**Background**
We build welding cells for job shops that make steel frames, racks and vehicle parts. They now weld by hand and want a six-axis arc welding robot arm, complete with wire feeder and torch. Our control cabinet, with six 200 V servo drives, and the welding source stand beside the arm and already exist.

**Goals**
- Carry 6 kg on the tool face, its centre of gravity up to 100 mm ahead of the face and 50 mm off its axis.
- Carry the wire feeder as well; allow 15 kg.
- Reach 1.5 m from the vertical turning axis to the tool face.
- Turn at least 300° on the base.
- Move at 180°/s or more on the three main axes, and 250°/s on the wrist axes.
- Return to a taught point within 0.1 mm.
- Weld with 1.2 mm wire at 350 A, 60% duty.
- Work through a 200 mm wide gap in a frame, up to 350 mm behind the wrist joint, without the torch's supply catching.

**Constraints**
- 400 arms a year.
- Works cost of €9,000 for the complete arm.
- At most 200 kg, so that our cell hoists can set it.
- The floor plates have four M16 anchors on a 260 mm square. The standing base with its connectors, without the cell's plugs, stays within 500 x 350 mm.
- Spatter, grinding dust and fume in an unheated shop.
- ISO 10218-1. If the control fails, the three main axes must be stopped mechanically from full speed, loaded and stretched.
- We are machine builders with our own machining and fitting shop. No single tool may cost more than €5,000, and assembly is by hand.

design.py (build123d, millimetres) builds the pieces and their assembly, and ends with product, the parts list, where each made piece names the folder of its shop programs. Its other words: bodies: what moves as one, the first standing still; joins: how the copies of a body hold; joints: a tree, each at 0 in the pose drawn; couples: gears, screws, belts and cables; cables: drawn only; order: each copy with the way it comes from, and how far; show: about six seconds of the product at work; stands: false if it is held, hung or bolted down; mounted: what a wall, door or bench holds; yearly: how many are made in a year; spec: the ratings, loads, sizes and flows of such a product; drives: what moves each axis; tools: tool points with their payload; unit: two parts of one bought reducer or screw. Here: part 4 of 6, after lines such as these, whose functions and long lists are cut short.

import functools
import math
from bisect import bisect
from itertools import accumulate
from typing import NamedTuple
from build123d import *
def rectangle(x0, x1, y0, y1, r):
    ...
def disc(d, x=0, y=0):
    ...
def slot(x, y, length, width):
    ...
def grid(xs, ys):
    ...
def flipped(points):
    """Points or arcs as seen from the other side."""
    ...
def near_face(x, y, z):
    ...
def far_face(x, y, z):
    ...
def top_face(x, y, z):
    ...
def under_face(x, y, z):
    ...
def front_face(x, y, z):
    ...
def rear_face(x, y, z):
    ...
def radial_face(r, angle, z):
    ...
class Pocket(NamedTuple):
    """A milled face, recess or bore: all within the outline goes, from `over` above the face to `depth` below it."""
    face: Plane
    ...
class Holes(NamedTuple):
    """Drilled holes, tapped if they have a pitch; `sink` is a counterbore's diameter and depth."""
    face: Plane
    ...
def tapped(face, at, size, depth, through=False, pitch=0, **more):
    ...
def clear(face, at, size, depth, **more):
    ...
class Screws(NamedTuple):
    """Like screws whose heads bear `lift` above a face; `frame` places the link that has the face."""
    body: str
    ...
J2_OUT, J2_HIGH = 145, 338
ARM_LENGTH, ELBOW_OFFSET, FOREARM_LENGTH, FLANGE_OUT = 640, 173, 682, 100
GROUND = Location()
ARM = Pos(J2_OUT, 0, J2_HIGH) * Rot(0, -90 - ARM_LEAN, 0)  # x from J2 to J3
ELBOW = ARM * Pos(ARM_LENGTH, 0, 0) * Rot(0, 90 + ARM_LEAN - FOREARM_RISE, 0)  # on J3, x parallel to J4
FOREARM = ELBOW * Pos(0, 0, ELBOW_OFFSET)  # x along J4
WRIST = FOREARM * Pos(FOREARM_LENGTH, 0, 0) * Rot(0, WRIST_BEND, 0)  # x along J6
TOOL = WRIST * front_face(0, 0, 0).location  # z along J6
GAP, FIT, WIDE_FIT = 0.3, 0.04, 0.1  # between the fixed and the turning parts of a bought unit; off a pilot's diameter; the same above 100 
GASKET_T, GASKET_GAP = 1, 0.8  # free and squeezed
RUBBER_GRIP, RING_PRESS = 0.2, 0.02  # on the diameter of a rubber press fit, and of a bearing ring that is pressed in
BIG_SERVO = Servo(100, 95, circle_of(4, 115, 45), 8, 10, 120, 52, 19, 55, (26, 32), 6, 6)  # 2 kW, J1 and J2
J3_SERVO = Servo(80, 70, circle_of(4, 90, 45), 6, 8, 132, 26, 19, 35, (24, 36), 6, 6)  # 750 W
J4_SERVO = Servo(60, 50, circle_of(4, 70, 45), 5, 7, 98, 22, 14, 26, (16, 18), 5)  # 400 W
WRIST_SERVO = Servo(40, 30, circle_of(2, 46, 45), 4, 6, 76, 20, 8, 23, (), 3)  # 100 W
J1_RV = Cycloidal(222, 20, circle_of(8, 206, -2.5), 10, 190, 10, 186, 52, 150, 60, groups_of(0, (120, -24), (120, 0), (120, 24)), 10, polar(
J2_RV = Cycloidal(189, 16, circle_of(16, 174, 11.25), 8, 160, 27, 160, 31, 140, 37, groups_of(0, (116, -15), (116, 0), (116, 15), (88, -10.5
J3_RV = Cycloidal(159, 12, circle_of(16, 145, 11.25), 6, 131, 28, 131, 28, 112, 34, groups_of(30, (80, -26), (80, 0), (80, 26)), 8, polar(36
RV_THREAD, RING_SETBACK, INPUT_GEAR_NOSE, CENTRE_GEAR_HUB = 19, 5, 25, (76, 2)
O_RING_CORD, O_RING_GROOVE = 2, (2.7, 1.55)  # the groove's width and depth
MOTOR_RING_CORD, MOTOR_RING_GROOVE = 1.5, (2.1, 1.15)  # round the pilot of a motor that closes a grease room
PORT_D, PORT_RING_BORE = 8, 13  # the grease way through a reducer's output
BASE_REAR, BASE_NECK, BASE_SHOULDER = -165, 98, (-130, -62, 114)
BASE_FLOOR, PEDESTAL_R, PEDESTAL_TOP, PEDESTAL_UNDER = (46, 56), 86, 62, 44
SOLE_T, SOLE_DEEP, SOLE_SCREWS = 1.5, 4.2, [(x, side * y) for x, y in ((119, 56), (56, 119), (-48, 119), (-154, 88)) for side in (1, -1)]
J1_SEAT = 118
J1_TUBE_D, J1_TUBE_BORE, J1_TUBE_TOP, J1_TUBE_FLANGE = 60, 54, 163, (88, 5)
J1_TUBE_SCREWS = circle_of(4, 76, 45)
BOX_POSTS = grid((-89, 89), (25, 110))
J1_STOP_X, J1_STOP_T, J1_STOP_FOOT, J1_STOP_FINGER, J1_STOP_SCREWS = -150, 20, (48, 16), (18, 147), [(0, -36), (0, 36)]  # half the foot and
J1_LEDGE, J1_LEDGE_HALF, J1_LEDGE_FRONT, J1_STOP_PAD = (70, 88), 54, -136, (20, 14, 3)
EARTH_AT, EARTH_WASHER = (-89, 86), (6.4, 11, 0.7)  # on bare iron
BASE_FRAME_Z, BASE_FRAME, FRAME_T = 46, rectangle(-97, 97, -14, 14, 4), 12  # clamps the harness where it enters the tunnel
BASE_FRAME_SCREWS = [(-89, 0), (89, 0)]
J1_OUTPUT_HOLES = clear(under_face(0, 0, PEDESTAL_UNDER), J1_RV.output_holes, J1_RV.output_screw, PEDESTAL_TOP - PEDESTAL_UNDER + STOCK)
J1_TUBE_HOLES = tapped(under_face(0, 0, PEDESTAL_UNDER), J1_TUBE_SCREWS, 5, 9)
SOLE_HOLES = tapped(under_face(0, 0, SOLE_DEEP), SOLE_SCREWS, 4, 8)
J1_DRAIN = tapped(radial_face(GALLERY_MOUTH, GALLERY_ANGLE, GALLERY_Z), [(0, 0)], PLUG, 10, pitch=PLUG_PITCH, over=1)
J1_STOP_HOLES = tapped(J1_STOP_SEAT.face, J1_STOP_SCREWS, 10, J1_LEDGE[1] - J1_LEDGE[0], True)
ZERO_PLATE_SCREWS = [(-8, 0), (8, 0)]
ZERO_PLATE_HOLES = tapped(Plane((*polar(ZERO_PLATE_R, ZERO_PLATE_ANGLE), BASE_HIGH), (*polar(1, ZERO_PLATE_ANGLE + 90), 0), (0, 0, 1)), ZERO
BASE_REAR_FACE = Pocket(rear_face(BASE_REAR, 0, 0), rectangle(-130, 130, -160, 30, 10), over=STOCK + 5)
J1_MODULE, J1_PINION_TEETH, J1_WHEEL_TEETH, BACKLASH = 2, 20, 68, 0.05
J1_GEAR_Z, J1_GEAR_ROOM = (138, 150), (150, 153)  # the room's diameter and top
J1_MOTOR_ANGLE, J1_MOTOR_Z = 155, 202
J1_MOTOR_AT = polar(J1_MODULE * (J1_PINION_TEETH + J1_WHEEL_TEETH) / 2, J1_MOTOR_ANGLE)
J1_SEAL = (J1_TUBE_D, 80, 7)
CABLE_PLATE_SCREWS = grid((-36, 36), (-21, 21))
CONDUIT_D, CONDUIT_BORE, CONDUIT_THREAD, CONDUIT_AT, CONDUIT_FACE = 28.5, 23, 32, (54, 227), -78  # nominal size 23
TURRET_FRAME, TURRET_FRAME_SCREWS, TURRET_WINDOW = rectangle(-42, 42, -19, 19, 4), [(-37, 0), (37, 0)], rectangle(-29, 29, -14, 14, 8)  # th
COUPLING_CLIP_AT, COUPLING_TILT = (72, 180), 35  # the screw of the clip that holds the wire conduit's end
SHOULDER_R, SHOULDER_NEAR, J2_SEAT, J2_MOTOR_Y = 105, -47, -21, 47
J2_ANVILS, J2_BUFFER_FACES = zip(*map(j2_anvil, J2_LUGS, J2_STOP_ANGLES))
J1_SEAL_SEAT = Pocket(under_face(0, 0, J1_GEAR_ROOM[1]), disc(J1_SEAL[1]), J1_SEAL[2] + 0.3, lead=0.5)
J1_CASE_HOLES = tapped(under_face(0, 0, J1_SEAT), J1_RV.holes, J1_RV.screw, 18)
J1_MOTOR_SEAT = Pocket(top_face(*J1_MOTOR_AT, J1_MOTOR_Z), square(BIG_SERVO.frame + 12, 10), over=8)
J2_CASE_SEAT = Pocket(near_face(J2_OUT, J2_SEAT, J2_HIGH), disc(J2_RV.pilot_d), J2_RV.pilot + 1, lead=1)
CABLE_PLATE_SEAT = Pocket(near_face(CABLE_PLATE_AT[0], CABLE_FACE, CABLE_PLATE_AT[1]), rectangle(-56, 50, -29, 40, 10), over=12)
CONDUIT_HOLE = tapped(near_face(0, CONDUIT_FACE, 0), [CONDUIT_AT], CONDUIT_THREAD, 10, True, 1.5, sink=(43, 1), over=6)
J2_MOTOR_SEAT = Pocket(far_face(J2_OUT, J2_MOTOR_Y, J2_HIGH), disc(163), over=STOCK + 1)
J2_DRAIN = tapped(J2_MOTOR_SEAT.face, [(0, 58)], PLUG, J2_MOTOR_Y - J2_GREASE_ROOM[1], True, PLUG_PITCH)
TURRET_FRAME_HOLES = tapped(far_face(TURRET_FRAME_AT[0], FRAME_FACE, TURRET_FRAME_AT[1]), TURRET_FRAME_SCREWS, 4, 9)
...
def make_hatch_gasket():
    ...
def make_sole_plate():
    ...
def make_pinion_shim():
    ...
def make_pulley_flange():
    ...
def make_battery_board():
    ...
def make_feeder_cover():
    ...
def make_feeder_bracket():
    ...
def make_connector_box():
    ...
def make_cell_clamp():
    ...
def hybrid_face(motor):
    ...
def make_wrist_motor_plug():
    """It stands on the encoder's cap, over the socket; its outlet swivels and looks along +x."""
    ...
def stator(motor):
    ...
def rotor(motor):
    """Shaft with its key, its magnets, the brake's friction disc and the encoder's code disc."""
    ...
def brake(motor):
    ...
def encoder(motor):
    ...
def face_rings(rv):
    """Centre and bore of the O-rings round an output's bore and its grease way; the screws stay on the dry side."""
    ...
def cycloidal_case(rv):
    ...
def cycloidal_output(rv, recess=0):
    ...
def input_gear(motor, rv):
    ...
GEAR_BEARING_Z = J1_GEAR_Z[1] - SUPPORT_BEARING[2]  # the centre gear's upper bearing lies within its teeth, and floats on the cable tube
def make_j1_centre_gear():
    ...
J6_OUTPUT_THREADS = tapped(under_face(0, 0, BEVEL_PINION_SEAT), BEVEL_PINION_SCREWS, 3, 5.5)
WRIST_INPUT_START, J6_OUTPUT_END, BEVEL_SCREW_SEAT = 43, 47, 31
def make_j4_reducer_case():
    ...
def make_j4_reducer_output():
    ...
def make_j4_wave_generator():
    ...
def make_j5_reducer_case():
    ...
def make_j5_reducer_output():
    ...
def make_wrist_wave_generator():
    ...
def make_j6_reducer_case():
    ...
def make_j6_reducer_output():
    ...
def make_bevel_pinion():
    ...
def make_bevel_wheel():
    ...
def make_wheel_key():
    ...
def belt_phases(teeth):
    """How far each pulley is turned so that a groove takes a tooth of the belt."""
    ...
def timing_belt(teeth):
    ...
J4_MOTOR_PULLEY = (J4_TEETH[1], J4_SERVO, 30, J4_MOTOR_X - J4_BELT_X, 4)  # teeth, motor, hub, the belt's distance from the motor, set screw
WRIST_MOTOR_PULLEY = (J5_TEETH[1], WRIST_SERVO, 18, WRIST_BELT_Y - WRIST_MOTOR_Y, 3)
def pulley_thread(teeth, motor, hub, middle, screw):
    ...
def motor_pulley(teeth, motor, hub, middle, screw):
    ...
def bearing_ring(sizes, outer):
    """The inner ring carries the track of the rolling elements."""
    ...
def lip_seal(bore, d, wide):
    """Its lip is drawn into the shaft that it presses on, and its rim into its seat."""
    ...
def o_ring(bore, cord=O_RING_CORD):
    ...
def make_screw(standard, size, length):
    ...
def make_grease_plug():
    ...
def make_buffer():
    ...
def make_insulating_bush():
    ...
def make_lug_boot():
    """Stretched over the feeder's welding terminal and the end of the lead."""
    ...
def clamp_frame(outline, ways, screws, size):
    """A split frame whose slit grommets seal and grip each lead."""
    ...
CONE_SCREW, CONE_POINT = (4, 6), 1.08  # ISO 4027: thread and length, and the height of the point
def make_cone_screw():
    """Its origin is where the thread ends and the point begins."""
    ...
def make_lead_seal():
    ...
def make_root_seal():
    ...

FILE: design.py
def make_crotch_bush():
    with BuildPart() as bush:
        add(tube(GUIDE_D - 2 * RUBBER_GRIP, CROTCH_HOLE + CAST_GRIP, -7, SEAL_LENGTH - 7))
    return bush.part


def make_gas_inlet():
    thread, _, length = GAS_INLET
    with BuildPart() as union:
        add([stepped((thread, -length, 0), (12, 0, 17)), hexagon(17, 0, 5)])
        add(stepped((GAS_TUBE + 0.1, -length, -2), (4.5, -2, 1), (GAS_TUBE + 0.1, 1, 17)), mode=Mode.SUBTRACT)
    return union.part


def make_wire_coupling():
    """The clip grips it, and its collar takes the pull of the conduit, which is crimped into its -z end."""
    neck = CLIP_RUBBER / 2 + 0.3
    with BuildPart() as coupling:
        add(stepped((LEAD_D - 1, -COUPLING_HALF, -neck), (LEAD_D + RUBBER_GRIP, -neck, neck), (LEAD_D + 3, neck, COUPLING_HALF)))
        add(stepped((WIRE_CONDUIT_D, -COUPLING_HALF, -10), (LINER_D, -10, 6), (12, 6, COUPLING_HALF)), mode=Mode.SUBTRACT)
    return coupling.part


LUG_T, LUG_BARREL, LUG_REACH = 1, 5.6, (12, 26)


def make_earth_lug():
    with BuildPart() as lug:
        add([prism(disc(12), Plane.XY, 0, LUG_T), prism(rectangle(0, LUG_REACH[0] + 3, -2.4, 2.4, 0.5), Plane.XY, 0, LUG_T)])
        add(tube(LUG_BARREL - 2 * LUG_T, LUG_BARREL, *LUG_REACH, front_face(0, 0, LUG_BARREL / 2 + 0.2)))
        add(stepped((6.4, 0, LUG_T)), mode=Mode.SUBTRACT)
    return lug.part


def make_gland():
    with BuildPart() as gland:
        add(turned([(0, -GLAND_STUB), (GLAND_THREAD / 2, -GLAND_STUB), (GLAND_THREAD / 2, 12), (GLAND_FLATS / 2 - 0.5, 12), (GLAND_FLATS / 2 - 0.5, GLAND_HIGH, 4), (0, GLAND_HIGH)]))
        add([hexagon(GLAND_FLATS, 0, 6), hexagon(GLAND_FLATS, 11, 20)])
        add(stepped((GLAND_BORE, -GLAND_STUB, GLAND_HIGH)), mode=Mode.SUBTRACT)
    return gland.part


def make_gland_nut():
    with BuildPart() as nut:
        add(hexagon(GLAND_NUT[0], 0, GLAND_NUT[1]))
        add(stepped((GLAND_THREAD, 0, GLAND_NUT[1])), mode=Mode.SUBTRACT)
    return nut.part


TURRET_ELBOW = (CONDUIT_THREAD, CONDUIT_D, CONDUIT_BORE, 10, 3 * TRUNK_D, 45)  # thread, what it takes, bore, neck, bend radius, angle
JUNCTION_ELBOW = (CONDUIT_THREAD, CONDUIT_D, CONDUIT_BORE, 6, 3 * TRUNK_D, 90)
LEAD_ELBOW = (25, LEAD_D, 0, 6, 13, 90)  # a solid feed-through: a lead is bolted into each end
ELBOW_SOCKET = 14


def elbow_mouth(thread, takes, bore, neck, radius, angle):
    """The frame at the bottom of a swivel elbow's socket, which leans toward +x."""
    return Pos(radius, 0, neck) * Rot(0, angle, 0) * Pos(-radius, 0, 0)


def swivel_elbow(thread, takes, bore, neck, radius, angle):
    outside, mouth = (bore or takes) + 5, Plane(elbow_mouth(thread, takes, bore, neck, radius, angle))
    with BuildPart() as elbow:
        add([stepped((thread, -GLAND_STUB, 0), (outside + 1, 0, neck)), hexagon(thread + 4, 0, 5)])
        add(stepped((bore, -GLAND_STUB, neck) if bore else (takes + 0.4, -GLAND_STUB, 0)), mode=Mode.SUBTRACT)
        add(Solid.revolve(Pos(0, 0, neck) * Face(profile(disc(outside)), [profile(disc(bore + 0.2))] if bore else []), angle, Axis((radius, 0, neck), (0, 1, 0))))
        add(turned([(bore / 2, 0), (takes / 2 + 2.5, 0), (takes / 2 + 2.5, ELBOW_SOCKET), (takes / 2 + 0.2, ELBOW_SOCKET), (takes / 2 + 0.2, 2), (bore / 2, 2)], mouth))
    return elbow.part


def trunk_bay():
    wide, _, high, nose = TRUNK_PLUG
    return prism(rectangle(2 - wide / 2, wide / 2 - 2, 2 - high / 2, high / 2 - 2, 1), Plane.XY, -nose, 0)


TRUNK_BAYS = [near_face(side * (TRUNK_PLUG[0] / 2 + 1.5), 0, TRUNK_SOCKET[2] - TRUNK_PLUG[2] / 2 - 1) for side in (-1, 1)]


def make_trunk_socket():
    """The cores of both trunks are crimped into its back; it has a bay for each plug."""
    wide, long, high, foot = TRUNK_SOCKET
    with BuildPart() as socket:
        add([prism(rectangle(-wide / 2, wide / 2, 0, long, 2), Plane.XY, 0, high), prism(rectangle(-20, 20, 2, long + 13, 4), Plane.XY, 0, foot)])
        add([bay.location * trunk_bay() for bay in TRUNK_BAYS], mode=Mode.SUBTRACT)
        machine(clear(top_face(0, 0, foot), TRUNK_SOCKET_SCREWS, 4, foot))
    return socket.part


def make_trunk_plug():
    wide, long, high, _ = TRUNK_PLUG
    with BuildPart() as part:
        add([prism(rectangle(-wide / 2, wide / 2, -high / 2, high / 2, 2), Plane.XY, 0, long), trunk_bay()])
    return part.part


CLIP_AXIS = LEAD_D / 2 + CLIP_LINER + CLIP_T


def make_clip_band():
    r, b = LEAD_D / 2 + CLIP_LINER + CLIP_T / 2, CLIP_BEND + CLIP_T / 2  # to the middle of the band: the loop, the upper leg's bend
    zl, zu = r + CLIP_T / 2, 1.5 * CLIP_T + 0.2
    fall = math.asin((zl - zu - b) / (r + b))
    xb = (r + b) * math.cos(fall)
    deg = math.degrees(fall)
    with BuildPart() as band:
        with BuildLine(Plane.XZ) as path:
            Line((CLIP_END, CLIP_T / 2), (0, CLIP_T / 2))
            CenterArc((0, zl), r, -90, -270 - deg)
            CenterArc((xb, zu + b), b, 180 - deg, 90 + deg)
            Line((xb, zu), (CLIP_END, zu))
        with BuildSketch(Plane(origin=(CLIP_END, 0, CLIP_T / 2), x_dir=(0, 1, 0), z_dir=(-1, 0, 0))):
            Rectangle(CLIP_WIDE, CLIP_T)
        sweep(path=path.line)
        with Locations((CLIP_OFFSET, 0)):
            Cylinder(CLIP_HOLE / 2, 10, mode=Mode.SUBTRACT)
        fillet(band.edges().filter_by(Axis.Z).group_by(Axis.X)[-1], 0.4 * CLIP_WIDE)  # the legs' rounded ends
    return band.part


def make_clip_liner():
    r = LEAD_D / 2 + CLIP_LINER  # the band's inside
    zl = r + CLIP_T
    with BuildPart() as liner:
        with BuildSketch(Plane.YZ) as channel:  # a channel that grips the band's edges
            with Locations((0, (CLIP_T + CLIP_LINER - 0.8) / 2)):
                Rectangle(CLIP_RUBBER, CLIP_T + CLIP_LINER + 0.8)
            with Locations((0, CLIP_T / 2)):
                Rectangle(CLIP_WIDE + 0.1, CLIP_T + 0.1, mode=Mode.SUBTRACT)
            with Locations((0, -0.5)):
                Rectangle(CLIP_WIDE - 4, 1.2, mode=Mode.SUBTRACT)
        extrude(amount=CLIP_RUN)
        revolve(channel.sketch, axis=Axis((0, 0, zl), (0, 1, 0)), revolution_arc=CLIP_ARC)
        split(bisect_by=Plane.XY)  # the screw presses the lips flat on the face below
    return liner.part


POST_LENGTH, POST_STUD = BOX_DEEP - 2 * BOX_T, 12
POST_THREAD = tapped(top_face(0, 0, POST_LENGTH), [(0, 0)], 6, 14)


def make_box_post():
    with BuildPart() as post:
        add([hexagon(10, 0, POST_LENGTH), stepped((6, -POST_STUD, 0))])
        machine(POST_THREAD)
    return post.part


def make_clinch_nut():
    with BuildPart() as nut:
        add(stepped((CLINCH_HOLE, -0.9, 0), (7.9, 0, 2)))
        add(stepped((4, -1, 2)), mode=Mode.SUBTRACT)
    return nut.part


def make_standoff():
    with BuildPart() as standoff:
        add(tube(3, STANDOFF[0], 0, STANDOFF[1]))
    return standoff.part


def make_cell():
    with BuildPart() as cell:
        add(turned([(0, -CELL[1] / 2), (CELL[0] / 2, -CELL[1] / 2, 1), (CELL[0] / 2, CELL[1] / 2, 1), (0, CELL[1] / 2)]))
    return cell.part


def make_cell_pad():
    with BuildPart() as pad:
        Box(*CELL_PAD, align=UP)
    return pad.part


def bulkhead_socket(*inserts):
    """Each insert is its contacts' diameter and their places."""
    long, wide, high = SOCKET
    hood = rectangle(10 - long / 2, long / 2 - 10, -wide / 2, wide / 2, 4)
    with BuildPart() as socket:
        add([prism(rectangle(-long / 2, long / 2, -wide / 2, wide / 2, 4), Plane.XY, 0, 4), prism(hood, Plane.XY, 4, high)])
        add(prism(rectangle(0.5 - SOCKET_CUTOUT[0] / 2, SOCKET_CUTOUT[0] / 2 - 0.5, 0.5 - SOCKET_CUTOUT[1] / 2, SOCKET_CUTOUT[1] / 2 - 0.5, 3), Plane.XY, -SOCKET_TAIL, 0))
        add(prism(hood, Plane.XY, 12, high, 3), mode=Mode.SUBTRACT)
        add([prism(disc(d, x, y), Plane.XY, 12, high - 5) for d, spots in inserts for x, y in spots])
        machine(clear(top_face(0, 0, 4), SOCKET_SCREWS, 4, 4))
    return socket.part


def make_harness_socket():
    return bulkhead_socket((4, grid((-33, -23), (-10, 0, 10))), (2.5, grid(range(-12, 13, 6), (-10.5, -3.5, 3.5, 10.5))), (1.6, grid((22, 28, 34), (-10.5, -3.5, 3.5, 10.5))))


def make_signal_socket():
    return bulkhead_socket((1.6, grid(range(-32, 33, 4), (-9, -3, 3, 9))))


def make_weld_socket():
    with BuildPart() as socket:
        add(turned([(0, -SOCKET_TAIL - 6), (8, -SOCKET_TAIL - 6), (8, -SOCKET_TAIL), (GLAND_THREAD / 2, -SOCKET_TAIL), (GLAND_THREAD / 2, 0), (17, 0), (17, 18, 2), (6.5, 18), (6.5, -8), (0, -8)]))
        add(prism(rectangle(8, WELD_KEY[1], -WELD_KEY[0] / 2, WELD_KEY[0] / 2, 0.5), Plane.XY, 1 - PANEL_T, 0))
    return socket.part


# ---------------------------------------------------------------- bought: wire feeder and torch
BRACKET_FLOOR, FEEDER_FOOT = SHELF_TOP + BRACKET_T, 5
FEEDER_FLOOR = BRACKET_FLOOR + INSULATOR_T


def make_wire_feeder():
    """Four rolls with their pressure arms and a guard on the near side of a frame, geared motor and gas valve on the far side."""
    wire, rolls = front_face(0, 0, ELBOW_OFFSET), (-85, -35)
    with BuildPart() as feeder:
        for x in {x for x, _ in FEEDER_SCREWS}:
            add(prism(rectangle(x - 9, x + 9, -47, 47, 3), Plane.XY, FEEDER_FLOOR, FEEDER_FLOOR + FEEDER_FOOT))
            add(prism(rectangle(x - 9, x + 9, 4, 18, 3), Plane.XY, FEEDER_FLOOR, 140))
        add(prism(rectangle(-172, 40, 134, 238, 10), Plane.XZ, -18, -4))
        add([prism(disc(37, x, ELBOW_OFFSET + side * 19), Plane.XZ, -4, 14) for x in rolls for side in (1, -1)])
        add([prism(rectangle(x - 22, x + 22, 214, 228, 4), Plane.XZ, -4, 18) for x in rolls])
        add([stepped((8, 228, 240), (18, 240, 260), plane=top_face(x + way * 12, -8, 0)) for x, way in zip(rolls, (-1, 1))])
        add([prism(rectangle(-176, 56, 130, 254, 8), Plane.XZ, 50, 53), *(prism(disc(10, x, 200), Plane.XZ, -4, 50) for x in (-135, 5))])
        add(prism(rectangle(-70, 10, 148, 228, 16), Plane.XZ, -56, -18))
        add(stepped((46, -152, -70), plane=front_face(0, 34, 204)))
        add([prism(rectangle(-146, -118, 132, 166, 4), Plane.XZ, -44, -6), prism(rectangle(-128, -104, 136, 150, 3), Plane.XZ, -4, 32)])
        add([stepped((20, FEEDER_INLET, -110), plane=wire), stepped((20, -10, 84), (36, 84, FEEDER_OUTLET), plane=wire)])
        add(stepped((WELD_LUG_D, 0, -WELD_LUG[1]), plane=near_face(WELD_LUG[0], 0, ELBOW_OFFSET)))
        machine(Holes(top_face(0, 0, FEEDER_FLOOR + FEEDER_FOOT), FEEDER_SCREWS, INSULATING_BUSH[0] + 0.2, FEEDER_FOOT, through=True))
    return feeder.part


def make_collision_sensor():
    r, start, floor, spigot = SENSOR_D / 2, ADAPTER[1], ADAPTER[1] - ADAPTER_SOCKET[1], (ADAPTER_SOCKET[0] - FIT) / 2
    vee, half, wall = SENSOR_SET_Z + SENSOR_DRAW, SENSOR_GROOVE / 0.6, SENSOR_END - SENSOR_WALL
    with BuildPart() as sensor:
        add(turned([(SENSOR_BORE / 2, floor), (spigot, floor), (spigot, vee - half), (spigot - SENSOR_GROOVE, vee), (spigot, vee + half), (spigot, start + 0.3), (r, start + 0.3),
                    (r, start + 13), (r - 2, start + 14), (r - 2, start + 17), (r + 1, start + 19), (r + 1, start + 27), (r - 0.5, start + 28), (r - 0.5, start + 30), (r + 1, start + 31),
                    (r + 1, start + 40, 3), (r - 6, start + 51, 2), (r - 11, start + 52), (r - 11, SENSOR_END, 2), (HOLDER_PILOT / 2, SENSOR_END), (HOLDER_PILOT / 2, wall), (SENSOR_BORE / 2, wall)]))
        nose = top_face(0, 0, SENSOR_END)
        machine(Holes(under_face(0, 0, floor), flipped(FLANGE_DOWEL_AT), TORCH_DOWEL[0], 6), clear(nose, HOLDER_SCREWS, 4, SENSOR_WALL), Holes(nose, HOLDER_DOWEL_AT, TORCH_DOWEL[0], SENSOR_WALL, through=True))
    return sensor.part


def make_torch_cable_socket():
    """The torch cable is crimped into its ferrule; the neck's spigot plugs into its contact collet and gas seal."""
    (thread, _, length), (ferrule, end) = TORCH_SOCKET_THREAD, TORCH_SOCKET
    with BuildPart() as socket:
        add([stepped((ferrule, end, HOLDER_REAR), (thread, HOLDER_REAR, HOLDER_REAR + length)), hexagon(22, HOLDER_REAR - 8, HOLDER_REAR)])
        add(stepped((TORCH_CABLE_D, end, TORCH_CABLE_END), (LINER_D, TORCH_CABLE_END, NECK_REAR - 1), (NECK_SPIGOT, NECK_REAR - 1, HOLDER_REAR + length)), mode=Mode.SUBTRACT)
    return socket.part


SWAN_BEND = Pos(0, -SWAN_R, SWAN_START) * Rot(SWAN_ANGLE, 0, 0) * Pos(0, SWAN_R, 0)
SWAN_END = SWAN_BEND * Pos(0, 0, SWAN_RUN)
TIP_THREAD = tapped(Plane(SWAN_END).offset(DIFFUSER[1]), [(0, 0)], TIP[2], TIP[3] + 1)


def make_swan_neck():
    with BuildPart() as neck:
        add([tube(LINER_D, NECK_SPIGOT - FIT, NECK_REAR, NECK_SHOULDER), tube(LINER_D, NECK_D - FIT, NECK_SHOULDER, SWAN_START)])
        add(Solid.revolve(Pos(0, 0, SWAN_START) * Face(profile(disc(NECK_D - FIT)), [profile(disc(LINER_D))]), SWAN_ANGLE, Axis((0, -SWAN_R, SWAN_START), (1, 0, 0))))
        add(turned([(LINER_D / 2, -SWAN_RUN), ((NECK_D - FIT) / 2, -SWAN_RUN), ((NECK_D - FIT) / 2, 0), (NOZZLE_THREAD[0] / 2, 0), (NOZZLE_THREAD[0] / 2, NOZZLE_THREAD[2]),
                    (DIFFUSER[0] / 2, NOZZLE_THREAD[2]), (DIFFUSER[0] / 2, DIFFUSER[1]), (LINER_D / 2, DIFFUSER[1])], Plane(SWAN_END)))
        machine(Pocket(radial_face(NECK_D / 2, 90, NECK_SCREW_Z), rectangle(-NECK_FLAT[1] / 2, NECK_FLAT[1] / 2, -NECK_D, NECK_D, 1), NECK_FLAT[0]))
        machine(Pocket(radial_face(NECK_D / 2, 270, NECK_SCREW_Z), slot(-4, 0, 14, NECK_KEY[0] + 0.02), 2.3))
        machine(TIP_THREAD, Holes(Plane(SWAN_END * Pos(0, 0, 24) * Rot(90, 0, 0)).offset(DIFFUSER[0] / 2), [(0, 0)], 2, DIFFUSER[0], through=True))
    return neck.part


def make_contact_tip():
    with BuildPart() as tip:
        add(turned([(WIRE_D / 2, -TIP[3]), (TIP[2] / 2, -TIP[3]), (TIP[2] / 2, 0), (TIP[0] / 2, 0), (TIP[0] / 2, TIP[1] - 10), (2, TIP[1]), (WIRE_D / 2, TIP[1])]))
    return tip.part


def make_gas_nozzle():
    with BuildPart() as nozzle:
        add(turned([(NOZZLE_THREAD[0] / 2, 0), (NOZZLE_D / 2, 0), (NOZZLE_D / 2, 19), (NOZZLE_D / 2 - 0.4, 19.5), (NOZZLE_D / 2, 20), (NOZZLE_D / 2, NOZZLE_LENGTH, 1), (NOZZLE_THREAD[0] / 2, NOZZLE_LENGTH)]))
    return nozzle.part


# ---------------------------------------------------------------- where the pieces stand
def on(frame, face, x=0, y=0, lift=0, turn=0):
    return frame * face.location * Pos(x, y, lift) * Rot(0, 0, turn)


OVER = Rot(180, 0, 0)
J1_UNIT = under_face(0, 0, J1_SEAT).location
J2_CASE, J2_OUTPUT = J2_CASE_SEAT.face.location, on(ARM, near_face(0, J2_SEAT, 0))
J3_CASE, J3_OUTPUT = on(ELBOW, J3_FLANGE_SEAT.face), on(ARM, near_face(ARM_LENGTH, J3_SEAT, 0))
J1_MOTOR = on(GROUND, under_face(*J1_MOTOR_AT, J1_MOTOR_Z), turn=-90)
J1_ROTOR = on(GROUND, under_face(*J1_MOTOR_AT, J1_MOTOR_Z), turn=180 - J1_MOTOR_ANGLE - 180 / J1_PINION_TEETH)
J2_MOTOR = on(GROUND, near_face(J2_OUT, J2_MOTOR_Y, J2_HIGH), turn=180)
J3_MOTOR = on(ELBOW, near_face(0, J3_MOTOR_Y, 0))
J4_MOTOR = on(ELBOW, J4_PLATE_SEAT.face, turn=90)
J5_MOTOR, J6_MOTOR = on(FOREARM, J5_PLATE_SEAT.face), on(FOREARM, J6_PLATE_SEAT.face, turn=180)
WRIST_PLUGS = [on(motor, hybrid_face(WRIST_SERVO), turn=turn) for motor, turn in ((J5_MOTOR, 135), (J6_MOTOR, 45))]
J4_BELT = on(ELBOW, rear_face(0, 0, ELBOW_OFFSET))
J5_BELT = on(FOREARM, near_face(FOREARM_LENGTH, 0, 0), turn=math.degrees(math.atan2(WRIST_MOTOR_Z, J5_MOTOR_X - FOREARM_LENGTH)))
J6_BELT = on(FOREARM, far_face(FOREARM_LENGTH, 0, 0), turn=math.degrees(math.atan2(-WRIST_MOTOR_Z, J6_MOTOR_X - FOREARM_LENGTH)))
J4_INPUT = J4_BELT * Rot(0, 0, belt_phases(J4_TEETH)[0]) * OVER
J5_INPUT, J6_INPUT = (belt * Rot(0, 0, belt_phases(teeth)[0]) for belt, teeth in ((J5_BELT, J5_TEETH), (J6_BELT, J6_TEETH)))
J4_ROTOR, J5_ROTOR, J6_ROTOR = (belt * Pos(belt_span(teeth), 0, z) * Rot(0, 0, belt_phases(teeth)[1])
                                for belt, teeth, z in ((J4_BELT, J4_TEETH, -J4_MOTOR_X), (J5_BELT, J5_TEETH, WRIST_MOTOR_Y), (J6_BELT, J6_TEETH, WRIST_MOTOR_Y)))
NEAR_SIDE, FAR_SIDE = on(WRIST, near_face(0, 0, 0)), on(WRIST, far_face(0, 0, 0))
COVER_OUTSIDE = BELT_CASE_FACE.face.offset(BELT_COVER_T)
PANEL_OUTSIDE = rear_face(BOX_REAR - PANEL_T, 0, BOX_MIDDLE)
HATCH_SEAT = far_face(HATCH_X, BOX_HALF, BOX_MIDDLE)
HATCH_INSIDE = HATCH_SEAT.offset(GASKET_GAP)
BOARD_PLACE = on(GROUND, HATCH_INSIDE, 0, BOARD_AT, BOX_T - STANDOFF[1]) * OVER
CLAMP_PLACE = on(GROUND, HATCH_INSIDE, 0, CELLS_AT, -CELL_PAD_GAP - CELL[0] - CELL_CLAMP_T)
FEEDER_HALF = on(ELBOW * Pos(FEEDER_X, 0, 0), far_face(0, -FEEDER_BOX[2], FEEDER_Z)), on(ELBOW * Pos(FEEDER_X, 0, 0) * Rot(0, 0, 180), far_face(0, -FEEDER_BOX[2], FEEDER_Z))
TURRET_ELBOW_PLACE = on(GROUND, CONDUIT_HOLE.face, *CONDUIT_AT, -CONDUIT_HOLE.sink[1], 42)
JUNCTION_ELBOW_PLACE = on(ELBOW, JUNCTION_SEAT.face, *JUNCTION_INLET, GASKET_GAP + JUNCTION_COVER_HIGH, 168)

LEAD_ELBOW_PLACE = on(GROUND, CABLE_PLATE_SEAT.face, *LEAD_ELBOW_AT, TURRET_PLATE.t)
EARTH_SEATS = [("base", on(GROUND, BASE_REAR_FACE.face, *flipped([EARTH_AT])[0])), ("lower arm", on(ARM, ARM_EARTH_HOLE.face, *ARM_EARTH_HOLE.at[0], -ARM_EARTH_HOLE.sink[1]))]
BASE_FRAME_PLACE, TURRET_FRAME_PLACE = on(GROUND, rear_face(BASE_REAR - BOX_T, 0, BASE_FRAME_Z)), on(GROUND, TURRET_FRAME_HOLES.face)
J1_STOP_PLACE, TRUNK_SOCKET_PLACE = on(GROUND, front_face(J1_STOP_X - J1_STOP_T / 2, 0, J1_LEDGE[1])), on(ELBOW, TRUNK_SOCKET_HOLES.face)
COUPLING_CLIP = on(GROUND, COUPLING_CLIP_HOLE.face, *COUPLING_CLIP_HOLE.at[0], turn=90 + COUPLING_TILT) * Pos(-CLIP_OFFSET, 0)
COUPLING_PLACE = on(COUPLING_CLIP, near_face(0, 0, CLIP_AXIS))
PAINTED, BRIGHT = "#d9d2d0 paint", "zinc steel"
FEEDER_END_SCREWS = [(way * y, z) for y, z in FEEDER_COVER_SCREWS for way in (1, -1)]

# Every screw goes in with medium thread locker, as does the J6 lock nut; the earth screws go in dry.
# The sole plate, the box, the turret plate, the J6 reducer and the wrist cap are bedded on sealant.
SCREWS = {
    "Sole screw": Screws("base", 4, 8, GROUND, SOLE_HOLES.face, SOLE_SCREWS, SOLE_T, BRIGHT, "ISO7380"),
    "J1 stop screw": Screws("base", 10, 30, GROUND, J1_STOP_HOLES.face, J1_STOP_SCREWS, J1_STOP_FOOT[1]),
    "Base frame screw": Screws("base", 6, 25, BASE_FRAME_PLACE, Plane.XY, BASE_FRAME_SCREWS, FRAME_T, BRIGHT),
    "Turret frame screw": Screws("turret", 4, 18, TURRET_FRAME_PLACE, Plane.XY, TURRET_FRAME_SCREWS, FRAME_T, BRIGHT),
    "Trunk socket screw": Screws("elbow", 4, 10, TRUNK_SOCKET_PLACE, Plane.XY, TRUNK_SOCKET_SCREWS, TRUNK_SOCKET[3], BRIGHT),
    "J1 case screw": Screws("turret", J1_RV.screw, 35, GROUND, J1_CASE_HOLES.face, J1_RV.holes, J1_RV.flange),
    "J1 output screw": Screws("base", J1_RV.output_screw, 30, GROUND, J1_OUTPUT_HOLES.face, J1_RV.output_holes),
    "J1 tube screw": Screws("base", 5, 12, GROUND, J1_TUBE_HOLES.face, J1_TUBE_SCREWS, J1_TUBE_FLANGE[1]),
    "J1 motor screw": Screws("turret", BIG_SERVO.screw, 25, GROUND, J1_MOTOR_SEAT.face, BIG_SERVO.holes, BIG_SERVO.flange),
    "Zero plate screw": Screws("base", 3, 8, GROUND, ZERO_PLATE_HOLES.face, ZERO_PLATE_SCREWS, ZERO_MARK.t, BRIGHT, "ISO7380"),
    "Turret plate screw": Screws("turret", 4, 12, GROUND, CABLE_PLATE_SEAT.face, CABLE_PLATE_SCREWS, TURRET_PLATE.t, BRIGHT, "ISO7380"),
    "J2 case screw": Screws("turret", J2_RV.screw, 30, GROUND, J2_CASE_SEAT.face, J2_RV.holes, J2_RV.flange, PAINTED),
    "J2 motor screw": Screws("turret", BIG_SERVO.screw, 25, GROUND, J2_MOTOR_SEAT.face, BIG_SERVO.holes, BIG_SERVO.flange),
    "J2 gear screw": Screws("J2 rotor", 6, 40, J2_MOTOR, Plane.XY, [(0, 0)], BIG_SERVO.shaft_length + INPUT_GEAR_NOSE),
    "J2 output screw": Screws("lower arm", J2_RV.output_screw, 35, ARM, J2_OUTPUT_HOLES.face, J2_RV.output_holes, -J2_OUTPUT_HOLES.sink[1], PAINTED),
    "J3 case screw": Screws("elbow", J3_RV.screw, 25, ELBOW, J3_FLANGE_SEAT.face, J3_RV.holes, J3_RV.flange, PAINTED),
    "J3 motor screw": Screws("elbow", J3_SERVO.screw, 20, ELBOW, J3_MOTOR_SEAT.face, J3_SERVO.holes, J3_SERVO.flange),
    "J3 gear screw": Screws("J3 rotor", 6, 40, J3_MOTOR, Plane.XY, [(0, 0)], J3_SERVO.shaft_length + INPUT_GEAR_NOSE),
    "J3 output screw": Screws("lower arm", J3_RV.output_screw, 30, ARM, J3_OUTPUT_HOLES.face, J3_RV.output_holes, -J3_OUTPUT_HOLES.sink[1], PAINTED),
    "Junction cover screw": Screws("elbow", 4, 14, ELBOW, JUNCTION_SEAT.face, JUNCTION_SCREWS, GASKET_GAP + COVER_SEAT, BRIGHT),
    "J4 case screw": Screws("elbow", 5, 20, ELBOW, J4_WALL_BACK.face, J4_CASE_SCREWS),
    "J4 output screw": Screws("forearm", 5, 22, FOREARM, ROOT_BACK.face, J4_OUTPUT_SCREWS, J4_FLANGE),
    "J4 pulley screw": Screws("J4 input", 4, 45, J4_INPUT, under_face(0, 0, J4_PULLEY_END), J4_PULLEY_SCREWS, -J4_PULLEY_HOLES.sink[1]),
    "J4 plate screw": Screws("elbow", 4, 14, ELBOW, J4_PLATE_SEAT.face, J4_PLATE_SLOTS, J4_PLATE_T),
    "J4 motor screw": Screws("elbow", J4_SERVO.screw, 12, J4_MOTOR, under_face(0, 0, 0), J4_SERVO.holes, J4_SERVO.flange),
    "Belt cover screw": Screws("elbow", 4, 14, ELBOW, COVER_OUTSIDE, BELT_COVER_SCREWS, 0, BRIGHT),
    "Sleeve screw": Screws("elbow", 4, 10, ELBOW, COVER_OUTSIDE, SLEEVE_SCREWS, SLEEVE_FLANGE[1], BRIGHT),
    "J5 case screw": Screws("forearm", 3, 10, FOREARM, J5_CASE_SEAT.face, J5_CASE_SCREWS, J5_FLANGE_T),
    "J5 output screw": Screws("wrist", 3, 20, NEAR_SIDE, Plane.XY, NEAR_EAR_SCREWS, WRIST_UNIT_SEAT),
    "J6 case screw": Screws("wrist", 3, 20, FAR_SIDE, Plane.XY, FAR_EAR_SCREWS, WRIST_UNIT_SEAT),
    "J5 pulley screw": Screws("J5 input", 3, 16, J5_INPUT, WRIST_PULLEY_HOLES.face, WRIST_PULLEY_SCREWS, WRIST_PULLEY_Y + PULLEY_FLANGE.t, standard="ISO7380"),
    "J6 pulley screw": Screws("J6 input", 3, 16, J6_INPUT, WRIST_PULLEY_HOLES.face, WRIST_PULLEY_SCREWS, WRIST_PULLEY_Y + PULLEY_FLANGE.t, standard="ISO7380"),
    "J5 motor screw": Screws("forearm", WRIST_SERVO.screw, 10, J5_MOTOR, under_face(0, 0, 0), flipped(WRIST_SERVO.holes), WRIST_SERVO.flange),
    "J6 motor screw": Screws("forearm", WRIST_SERVO.screw, 10, J6_MOTOR, under_face(0, 0, 0), flipped(WRIST_SERVO.holes), WRIST_SERVO.flange),
    "J5 plate screw": Screws("forearm", 4, 12, FOREARM, J5_PLATE_SEAT.face, J5_PLATE_HOLES.at, WRIST_PLATE_T),
    "J6 plate screw": Screws("forearm", 4, 12, FOREARM, J6_PLATE_SEAT.face, J6_PLATE_HOLES.at, WRIST_PLATE_T),
    "Near cover screw": Screws("forearm", 4, 14, FOREARM, NEAR_RIM.face, NEAR_COVER_HOLES.at, GASKET_GAP + COVER_SEAT),
    "Far cover screw": Screws("forearm", 4, 14, FOREARM, FAR_RIM.face, FAR_COVER_HOLES.at, GASKET_GAP + COVER_SEAT),
    "Ear cap screw": Screws("wrist", 3, 10, WRIST, EAR_CAP_HOLES.face, EAR_CAP_SCREWS, -EAR_CAP_HOLES.sink[1]),
    "Bevel pinion screw": Screws("J6 pinion", 3, 8, FAR_SIDE, under_face(0, 0, BEVEL_SCREW_SEAT), BEVEL_PINION_SCREWS),
    "Wrist cap screw": Screws("wrist", 4, 16, TOOL, WRIST_CAP_FACE, WRIST_CAP_SCREWS, -WRIST_CAP_SEATS.sink[1]),
    "Adapter screw": Screws("flange", 4, 12, TOOL, ADAPTER_HOLES.face, FLANGE_SCREWS, -ADAPTER_HOLES.sink[1]),
    "Holder screw": Screws("flange", 4, 20, TOOL, HOLDER_HOLES.face, HOLDER_SCREWS, SENSOR_WALL),
    "Neck clamp screw": Screws("flange", 6, 20, TOOL, NECK_CLAMP_HOLE.face, [(0, 0)], NECK_D / 2 - NECK_FLAT[0] + 20 - HOLDER_COLLAR[0] / 2, BRIGHT, "ISO4026"),
    "Bracket screw": Screws("elbow", 8, 20, ELBOW, SHELF_FACE.face, SHELF_SCREWS, BRACKET_T, BRIGHT),
    "Feeder screw": Screws("elbow", 5, 16, ELBOW, top_face(0, 0, FEEDER_FLOOR), FEEDER_SCREWS, FEEDER_FOOT + INSULATING_BUSH[2], BRIGHT),
    "Feeder front screw": Screws("elbow", 4, 6, ELBOW, front_face(FEEDER_X + FEEDER_BOX[0] / 2, 0, 0), FEEDER_END_SCREWS, 0, PAINTED, "ISO7380"),
    "Feeder rear screw": Screws("elbow", 4, 6, ELBOW, rear_face(FEEDER_X - FEEDER_BOX[0] / 2, 0, 0), flipped(FEEDER_END_SCREWS), 0, BRIGHT, "ISO7380"),
    "Panel screw": Screws("base", 6, 16, GROUND, PANEL_OUTSIDE, BOX_SCREWS),
    "Socket screw": Screws("base", 4, 8, GROUND, PANEL_OUTSIDE, SOCKET_SPOTS, 4, BRIGHT),
    "Hatch screw": Screws("base", 4, 8, GROUND, HATCH_INSIDE, HATCH_SCREWS, BOX_T, standard="ISO7380"),
    "Board screw": Screws("base", 3, 6, BOARD_PLACE, Plane.XY, BOARD_SCREWS, BOARD[2], BRIGHT),
    "Cell clamp screw": Screws("base", 3, 6, on(GROUND, HATCH_INSIDE, 0, CELLS_AT), under_face(0, 0, BOX_T - STANDOFF[1]), CELL_CLAMP_SCREWS, CELL_CLAMP_T, BRIGHT),
}

OUTPUTS = (("base", J1_UNIT, J1_RV), ("lower arm", J2_OUTPUT, J2_RV), ("lower arm", J3_OUTPUT, J3_RV))
RING_LIFT, MOTOR_RING_LIFT = O_RING_CORD / 2 - O_RING_GROOVE[1], MOTOR_RING_GROOVE[1] - MOTOR_RING_CORD / 2
PLACES = {name: [(s.body, on(s.frame, s.face, x, y, s.lift)) for x, y in s.at] for name, s in SCREWS.items()} | {
    "Pinion set screw": [("J1 rotor", on(J1_ROTOR, PINION_SET_HOLE.face, lift=BIG_SERVO.shaft / 2 + 8 - PINION_HUB / 2))],
    "J4 pulley set screw": [("J4 rotor", on(J4_ROTOR, pulley_thread(*J4_MOTOR_PULLEY).face))],
    "Wrist pulley set screw": [(body, on(place, pulley_thread(*WRIST_MOTOR_PULLEY).face)) for body, place in (("J5 rotor", J5_ROTOR), ("J6 rotor", J6_ROTOR))],
    "Bevel wheel set screw": [("flange", on(TOOL, hole.face, lift=0.3 * (CONE_SCREW[0] - hole.d) - hole.depth)) for hole in FLANGE_DIMPLES],
    "Sensor set screw": [("flange", on(TOOL, hole.face, lift=(ADAPTER_SOCKET[0] - FIT - ADAPTER_D) / 2 - SENSOR_GROOVE + 0.6 * (CONE_SCREW[0] / 2 + SENSOR_DRAW))) for hole in ADAPTER_SET_HOLES],
    "Wrist grease plug": [("wrist", on(WRIST, port.face)) for port in WRIST_PORTS],
    # The lands of each diamond pin stand square to the radius, so that the pin sets the angle and the pilot alone the centre.
    "Torch dowel": [("flange", on(TOOL, hole.face, x, y, -DIAMOND_SEAT[1] - DIAMOND_SHANK, math.degrees(math.atan2(y, x))))
                    for hole in (FLANGE_DOWEL_HOLE, HOLDER_DOWEL_HOLE) for x, y in hole.at],
    "Pinion dowel": [("J6 pinion", on(FAR_SIDE, J6_OUTPUT_THREADS.face, x, y, -PINION_DOWEL_IN)) for x, y in PINION_DOWELS],
    "Neck key": [("flange", on(TOOL, NECK_KEY_HOLE.face, lift=-NECK_KEY[1]))],
    "Wheel key": [("flange", on(TOOL, WHEEL_KEY_SEAT.face, lift=-WHEEL_KEY_SEAT.depth))],
    "Pulley flange": [(body, place * Pos(0, 0, WRIST_PULLEY_Y + WRIST_PULLEY_WIDE)) for body, place in (("J5 input", J5_INPUT), ("J6 input", J6_INPUT))],
    "Wrist motor plug": [("forearm", place) for place in WRIST_PLUGS],
    "Grease plug": [("base", on(GROUND, J1_DRAIN.face)), ("turret", on(GROUND, J1_FILLER.face)), ("turret", on(GROUND, J2_DRAIN.face, *J2_DRAIN.at[0])),
                    ("lower arm", on(ARM, J2_OUTPUT_HOLES.face, *J2_RV.port)), ("elbow", on(ELBOW, J3_DRAIN.face, *J3_DRAIN.at[0])), ("lower arm", on(ARM, J3_OUTPUT_HOLES.face, *J3_RV.port))],
    "Blanking plug": [("turret", on(GROUND, CABLE_PLATE_SEAT.face, *SPARE_PLUG_AT, TURRET_PLATE.t)), ("elbow", on(ELBOW, JUNCTION_OUTLET.face, lift=-JUNCTION_OUTLET.sink[1]))],
    "Buffer": [("base", on(GROUND, face(J1_STOP_X, side * J1_STOP_FINGER[0] / 2, J1_STOP_FINGER[1] - J1_STOP_PAD[1] / 2 - 1))) for face, side in ((near_face, -1), (far_face, 1))],
    "J2 buffer": [("turret", on(GROUND, face)) for face in J2_BUFFER_FACES],
    "J3 buffer": [("lower arm", on(ARM, J3_BUFFER_HOLE.face)), ("lower arm", on(ARM, J3_BUFFER_HOLE.face, lift=-2 * J3_LUG_HALF) * OVER)],
    **{name: [(body, seat * Pos(0, 0, lift)) for body, seat in EARTH_SEATS] for name, lift in (("Earth washer", 0), ("Earth lug", EARTH_WASHER[2]), ("Earth screw", EARTH_WASHER[2] + LUG_T))},
    "Lead seal": [("elbow", on(ELBOW, LEAD_WAYS.face, x, y, -SEAL_LENGTH)) for x, y in LEAD_WAYS.at],
    "Trunk plug": [("elbow", on(TRUNK_SOCKET_PLACE, bay)) for bay in TRUNK_BAYS],
    "Feeder insulator": [("elbow", on(ELBOW, top_face(x, 0, BRACKET_FLOOR))) for x, _ in FEEDER_SCREWS[::2]],
    "Insulating bush": [("elbow", on(ELBOW, top_face(x, y, FEEDER_FLOOR + FEEDER_FOOT))) for x, y in FEEDER_SCREWS],
    "Cable gland": [("elbow", on(ELBOW, under_face(x, y, SHELF_TOP))) for x, y in FEEDER_GLANDS],
    "Gland nut": [*(("elbow", on(ELBOW, top_face(x, y, BRACKET_FLOOR))) for x, y in FEEDER_GLANDS), ("base", on(GROUND, PANEL_OUTSIDE, *WELD_SOCKET_AT, -PANEL_T) * OVER)],
    "Clip band": [*(("lower arm", on(ARM, seat.face, 0, CLIP_OFFSET, turn=-90)) for seat in CLAMP_SEATS), ("turret", COUPLING_CLIP)],

    "Box post": [("base", on(GROUND, BASE_REAR_FACE.face, y, -z, BOX_T)) for y, z in BOX_POSTS],
    "Clinch nut": [("base", on(GROUND, HATCH_SEAT, x, y, -BOX_T) * OVER) for x, y in HATCH_SCREWS],
    "Standoff": [("base", on(GROUND, HATCH_INSIDE, x, y, BOX_T) * OVER) for x, y in HATCH_STANDOFFS],
    "Encoder cell": [("base", on(GROUND, HATCH_INSIDE, 0, CELLS_AT + side * CELL[0] / 2, -CELL[0] / 2) * Rot(0, 90, 0)) for side in (1, -1)],
    "Harness socket": [("base", on(GROUND, PANEL_OUTSIDE, *SOCKETS_AT[0]))],
    "Signal socket": [("base", on(GROUND, PANEL_OUTSIDE, *SOCKETS_AT[1]))],
    "Port O-ring": [(body, place * Pos(*rv.port, rv.output + RING_LIFT)) for body, place, rv in OUTPUTS],
    "Output O-ring": [(body, place * Pos(0, 0, rv.output + RING_LIFT)) for body, place, rv in OUTPUTS[1:]],
    "Main motor O-ring": [("turret", place * Pos(0, 0, MOTOR_RING_LIFT)) for place in (J1_MOTOR, J2_MOTOR)],
    "Forearm gasket": [("forearm", on(FOREARM, NEAR_RIM.face, lift=lift)) for lift in (0, -2 * FOREARM_HALF - GASKET_T)],
}
PLACES["Clip liner"] = PLACES["Clip band"]
PLACES["Clip screw"] = [(body, place * Pos(CLIP_OFFSET, 0, 2 * CLIP_T + 0.2)) for body, place in PLACES["Clip band"]]
SMALL_SCREWS = {"Pinion set screw": ("ISO4026", 6, 8), "J4 pulley set screw": ("ISO4026", 4, 8), "Wrist pulley set screw": ("ISO4026", 3, 5),
                "Wrist grease plug": ("ISO4026", 6, 6), "Clip screw": ("ISO4762", 5, 10), "Earth screw": ("ISO4762", 6, 12)}
SCREW_SIZES = {name: (s.standard, s.size, s.length) for name, s in SCREWS.items()} | SMALL_SCREWS
DOWELS = {"Pinion dowel": PINION_DOWEL, "Neck key": NECK_KEY}
O_RINGS = {"J1 case O-ring": (J1_RV.pilot_d - 3, O_RING_CORD), "J2 case O-ring": (J2_RV.pilot_d - 3, O_RING_CORD), "J3 case O-ring": (J3_RV.pilot_d - 3, O_RING_CORD),
           "J1 output O-ring": (face_rings(J1_RV)[0][1], O_RING_CORD), "Output O-ring": (face_rings(J2_RV)[0][1], O_RING_CORD), "Port O-ring": (PORT_RING_BORE, O_RING_CORD),
           "Tube O-ring": (J1_TUBE_D - 3, O_RING_CORD), "Main motor O-ring": (BIG_SERVO.pilot, MOTOR_RING_CORD), "J3 motor O-ring": (J3_SERVO.pilot, MOTOR_RING_CORD)}


def places(name):
    return [place for _, place in PLACES[name]]


def screw(name):
    return make_screw(*SCREW_SIZES[name])


if __name__ == "__main__":
    big_stator, big_rotor, big_brake, big_encoder = (part(BIG_SERVO) for part in (stator, rotor, brake, encoder))
    small_stator, small_rotor, small_brake, small_encoder = (part(WRIST_SERVO) for part in (stator, rotor, brake, encoder))
    wrist_pulley, wrist_motor_pulley, wrist_motor_plate = make_wrist_pulley(), motor_pulley(*WRIST_MOTOR_PULLEY), make_wrist_motor_plate()
    feeder_cover, grease_plug, buffer, gland, clip_band, clip_liner = make_feeder_cover(), make_grease_plug(), make_buffer(), make_gland(), make_clip_band(), make_clip_liner()
    gland_nut, box_post, clinch_nut, standoff, cell = make_gland_nut(), make_box_post(), make_clinch_nut(), make_standoff(), make_cell()
    forearm_gasket, cone_screw, pulley_flange, wrist_motor_plug = make_forearm_gasket(), make_cone_screw(), make_pulley_flange(), make_wrist_motor_plug()
    assembly = Compound(children=[
        GROUND * make_base(),  # Base-1
        on(GROUND, SOLE_HOLES.face) * make_sole_plate(),  # Sole plate-1
        J1_STOP_PLACE * make_j1_stop(),  # J1 stop-1
        BASE_FRAME_PLACE * clamp_frame(BASE_FRAME, BASE_WAYS, BASE_FRAME_SCREWS, 6),  # Base cable frame-1
        TURRET_FRAME_PLACE * clamp_frame(TURRET_FRAME, TURRET_WAYS, TURRET_FRAME_SCREWS, 4),  # Turret cable frame-1
        Pos(0, 0, PEDESTAL_UNDER - J1_TUBE_FLANGE[1]) * make_j1_tube_liner(),  # J1 tube liner-1
        Pos(0, 0, GEAR_BEARING_Z) * bearing_ring(SUPPORT_BEARING, True),  # Centre gear bearing outer ring-1
        Pos(0, 0, GEAR_BEARING_Z) * bearing_ring(SUPPORT_BEARING, False),  # Centre gear bearing inner ring-1
        on(GROUND, ZERO_PLATE_HOLES.face) * make_zero_plate(),  # Zero plate-1
        Pos(0, 0, PEDESTAL_UNDER) * make_j1_cable_tube(),  # J1 cable tube-1
        Pos(0, 0, PEDESTAL_UNDER + J1_TUBE_GROOVE + O_RING_GROOVE[0] / 2) * o_ring(*O_RINGS["Tube O-ring"]),  # Tube O-ring-1
        on(GROUND, front_face(BASE_REAR - BOX_T, 0, BOX_MIDDLE)) * make_box_front(),  # Box front-1
        on(GROUND, front_face(BOX_REAR, 0, BOX_MIDDLE)) * make_connector_box(),  # Connector box-1
        on(GROUND, PANEL_OUTSIDE, lift=-PANEL_T) * make_connector_panel(),  # Connector panel-1
        on(GROUND, PANEL_OUTSIDE, *WELD_SOCKET_AT) * make_weld_socket(),  # Weld socket-1
        on(GROUND, PANEL_OUTSIDE, *GAS_INLET_AT) * make_gas_inlet(),  # Gas inlet-1
        on(GROUND, HATCH_SEAT) * make_hatch_gasket(),  # Hatch gasket-1
        on(GROUND, HATCH_INSIDE) * make_battery_hatch(),  # Battery hatch-1
        BOARD_PLACE * make_battery_board(),  # Battery board-1
        CLAMP_PLACE * make_cell_clamp(),  # Cell clamp-1
        CLAMP_PLACE * Pos(0, 0, CELL_CLAMP_T) * make_cell_pad(),  # Cell pad-1
        J1_UNIT * cycloidal_case(J1_RV),  # J1 reducer case-1
        J1_UNIT * cycloidal_output(J1_RV, CENTRE_GEAR_HUB[0]),  # J1 reducer output-1
        Rot(0, 0, J1_MOTOR_ANGLE) * make_j1_centre_gear(),  # J1 centre gear-1
        J1_UNIT * Pos(0, 0, -RING_SETBACK) * o_ring(*O_RINGS["J1 case O-ring"]),  # J1 case O-ring-1
        J1_UNIT * Pos(0, 0, J1_RV.output + RING_LIFT) * o_ring(*O_RINGS["J1 output O-ring"]),  # J1 output O-ring-1
        GROUND * make_turret(),  # Turret-1
        Pos(0, 0, J1_GEAR_ROOM[1] + J1_SEAL_SEAT.depth - J1_SEAL[2]) * lip_seal(*J1_SEAL),  # J1 seal-1
        on(GROUND, CABLE_PLATE_SEAT.face) * make_turret_plate(),  # Turret plate-1
        LEAD_ELBOW_PLACE * swivel_elbow(*LEAD_ELBOW),  # Lead elbow-1
        TURRET_ELBOW_PLACE * swivel_elbow(*TURRET_ELBOW),  # Turret conduit elbow-1
        COUPLING_PLACE * make_wire_coupling(),  # Wire coupling-1
        J1_ROTOR * make_j1_pinion(),  # J1 pinion-1
        *[place * big_stator for place in (J1_MOTOR, J2_MOTOR)],  # Main motor stator
        *[place * big_rotor for place in (J1_ROTOR, J2_MOTOR)],  # Main motor rotor
        *[place * big_brake for place in (J1_MOTOR, J2_MOTOR)],  # Main motor brake
        *[place * big_encoder for place in (J1_MOTOR, J2_MOTOR)],  # Main motor encoder
        J2_CASE * cycloidal_case(J2_RV),  # J2 reducer case-1
        J2_OUTPUT * cycloidal_output(J2_RV),  # J2 reducer output-1
        J2_MOTOR * input_gear(BIG_SERVO, J2_RV),  # J2 input gear-1
        J2_CASE * Pos(0, 0, -RING_SETBACK) * o_ring(*O_RINGS["J2 case O-ring"]),  # J2 case O-ring-1
        ARM * make_lower_arm(),  # Lower arm-1
        J3_CASE * cycloidal_case(J3_RV),  # J3 reducer case-1
        J3_OUTPUT * cycloidal_output(J3_RV),  # J3 reducer output-1
        J3_MOTOR * input_gear(J3_SERVO, J3_RV),  # J3 input gear-1
        J3_CASE * Pos(0, 0, -RING_SETBACK) * o_ring(*O_RINGS["J3 case O-ring"]),  # J3 case O-ring-1
        J3_MOTOR * stator(J3_SERVO),  # J3 motor stator-1
        J3_MOTOR * rotor(J3_SERVO),  # J3 motor rotor-1
        J3_MOTOR * brake(J3_SERVO),  # J3 motor brake-1
        J3_MOTOR * encoder(J3_SERVO),  # J3 motor encoder-1
        J3_MOTOR * Pos(0, 0, MOTOR_RING_LIFT) * o_ring(*O_RINGS["J3 motor O-ring"]),  # J3 motor O-ring-1
        ELBOW * make_elbow_housing(),  # Elbow housing-1
        *[place * make_lead_seal() for place in places("Lead seal")],  # Lead seal
        on(ELBOW, JUNCTION_SEAT.face) * make_junction_gasket(),  # Junction gasket-1
        on(ELBOW, JUNCTION_SEAT.face, lift=GASKET_GAP) * make_junction_cover(),  # Junction cover-1
        JUNCTION_ELBOW_PLACE * swivel_elbow(*JUNCTION_ELBOW),  # Junction conduit elbow-1
        TRUNK_SOCKET_PLACE * make_trunk_socket(),  # Trunk socket-1
        *[place * make_trunk_plug() for place in places("Trunk plug")],  # Trunk plug
        J4_MOTOR * stator(J4_SERVO),  # J4 motor stator-1
        J4_ROTOR * rotor(J4_SERVO),  # J4 motor rotor-1
        J4_MOTOR * brake(J4_SERVO),  # J4 motor brake-1
        J4_MOTOR * encoder(J4_SERVO),  # J4 motor encoder-1
        on(ELBOW, J4_PLATE_SEAT.face) * make_j4_motor_plate(),  # J4 motor plate-1
        J4_ROTOR * motor_pulley(*J4_MOTOR_PULLEY),  # J4 motor pulley-1
        J4_BELT * Pos(0, 0, -J4_BELT_X) * timing_belt(J4_TEETH),  # J4 belt-1
        J4_INPUT * Pos(0, 0, J4_PULLEY_END) * make_j4_pulley(),  # J4 pulley-1
        J4_INPUT * make_j4_wave_generator(),  # J4 wave generator-1
        on(ELBOW, front_face(0, 0, ELBOW_OFFSET)) * make_j4_reducer_case(),  # J4 reducer case-1
        on(FOREARM, front_face(0, 0, 0)) * make_j4_reducer_output(),  # J4 reducer output-1
        on(ELBOW, BELT_CASE_FACE.face) * make_j4_belt_cover(),  # J4 belt cover-1
        on(ELBOW, BELT_CASE_FACE.face) * make_j4_pulley_cover(),  # J4 pulley cover-1
        on(ELBOW, COVER_OUTSIDE) * OVER * make_j4_cable_sleeve(),  # J4 cable sleeve-1
        ELBOW * Pos(FEEDER_X, 0, SHELF_TOP) * make_feeder_bracket(),  # Feeder bracket-1
        ELBOW * make_wire_feeder(),  # Wire feeder-1
        *[place * make_feeder_insulator() for place in places("Feeder insulator")],  # Feeder insulator
        *[place * make_insulating_bush() for place in places("Insulating bush")],  # Insulating bush
        on(ELBOW, near_face(*WELD_LUG, ELBOW_OFFSET)) * make_lug_boot(),  # Lug boot-1
        *[place * feeder_cover for place in FEEDER_HALF],  # Feeder cover
        FOREARM * make_forearm(),  # Forearm-1
        on(FOREARM, GUIDE) * make_torch_guide(),  # Torch guide-1
        on(FOREARM, GUIDE) * make_crotch_bush(),  # Crotch bush-1
        FOREARM * make_root_seal(),  # Root seal-1
        *[place * wrist_motor_plug for place in places("Wrist motor plug")],  # Wrist motor plug
        *[place * pulley_flange for place in places("Pulley flange")],  # Pulley flange
        on(FOREARM, NEAR_RIM.face, lift=GASKET_GAP) * make_near_forearm_cover(),  # Near forearm cover-1
        on(FOREARM, FAR_RIM.face, lift=GASKET_GAP) * make_far_forearm_cover(),  # Far forearm cover-1
        *[place * small_stator for place in (J5_MOTOR, J6_MOTOR)],  # Wrist motor stator
        *[place * small_rotor for place in (J5_ROTOR, J6_ROTOR)],  # Wrist motor rotor
        *[place * small_brake for place in (J5_MOTOR, J6_MOTOR)],  # Wrist motor brake
        *[place * small_encoder for place in (J5_MOTOR, J6_MOTOR)],  # Wrist motor encoder
        *[place * wrist_motor_plate for place in (J5_MOTOR, J6_MOTOR)],  # Wrist motor plate
        *[place * wrist_motor_pulley for place in (J5_ROTOR, J6_ROTOR)],  # Wrist motor pulley
        *[place * Pos(0, 0, WRIST_PULLEY_Y) * wrist_pulley for place in (J5_INPUT, J6_INPUT)],  # Wrist pulley
        J5_BELT * Pos(0, 0, WRIST_BELT_Y) * timing_belt(J5_TEETH),  # J5 belt-1
        J6_BELT * Pos(0, 0, WRIST_BELT_Y) * timing_belt(J6_TEETH),  # J6 belt-1
        on(FOREARM, near_face(FOREARM_LENGTH, 0, 0)) * make_j5_reducer_case(),  # J5 reducer case-1
        NEAR_SIDE * make_j5_reducer_output(),  # J5 reducer output-1
        J5_INPUT * make_wrist_wave_generator(),  # J5 wave generator-1
        FAR_SIDE * Pos(0, 0, SUPPORT_SEAT) * bearing_ring(SUPPORT_BEARING, True),  # Support bearing outer ring-1
        FAR_SIDE * Pos(0, 0, SUPPORT_SEAT) * bearing_ring(SUPPORT_BEARING, False),  # Support bearing inner ring-1
        FAR_SIDE * make_j6_reducer_case(),  # J6 reducer case-1
        FAR_SIDE * make_j6_reducer_output(),  # J6 reducer output-1
        J6_INPUT * make_wrist_wave_generator(),  # J6 wave generator-1
        FAR_SIDE * Pos(0, 0, BEVEL_PINION_SEAT - BEVEL_SHIM[1]) * make_pinion_shim(),  # Pinion shim-1
        FAR_SIDE * make_bevel_pinion(),  # Bevel pinion-1
        WRIST * make_wrist_housing(),  # Wrist housing-1
        FAR_SIDE * Pos(0, 0, EAR_INNER - EAR_CAP_T) * make_ear_cap(),  # Ear cap-1
        TOOL * make_wrist_cap(),  # Wrist cap-1
        TOOL * Pos(0, 0, WRIST_FRONT + WRIST_CAP_T - J6_SEAL[2]) * lip_seal(*J6_SEAL),  # J6 seal-1
        TOOL * Pos(0, 0, J6_BEARING_AT) * bearing_ring(J6_BEARING, True),  # J6 bearing outer ring-1
        TOOL * Pos(0, 0, J6_BEARING_AT) * bearing_ring(J6_BEARING, False),  # J6 bearing inner ring-1
        TOOL * make_bevel_wheel(),  # Bevel wheel-1
        *[place * make_wheel_key() for place in places("Wheel key")],  # Wheel key
        TOOL * make_j6_lock_nut(),  # J6 lock nut-1
        TOOL * Pos(0, 0, BEVEL_FLOOR) * OVER * lip_seal(*TAIL_SEAL),  # J6 tail seal-1
        TOOL * make_tool_flange(),  # Tool flange-1
        TOOL * make_torch_adapter(),  # Torch adapter-1
        TOOL * make_collision_sensor(),  # Collision sensor-1
        TOOL * make_torch_holder(),  # Torch holder-1
        TOOL * make_torch_cable_socket(),  # Torch cable socket-1
        TOOL * make_swan_neck(),  # Swan neck-1
        TOOL * SWAN_END * Pos(0, 0, DIFFUSER[1]) * make_contact_tip(),  # Contact tip-1
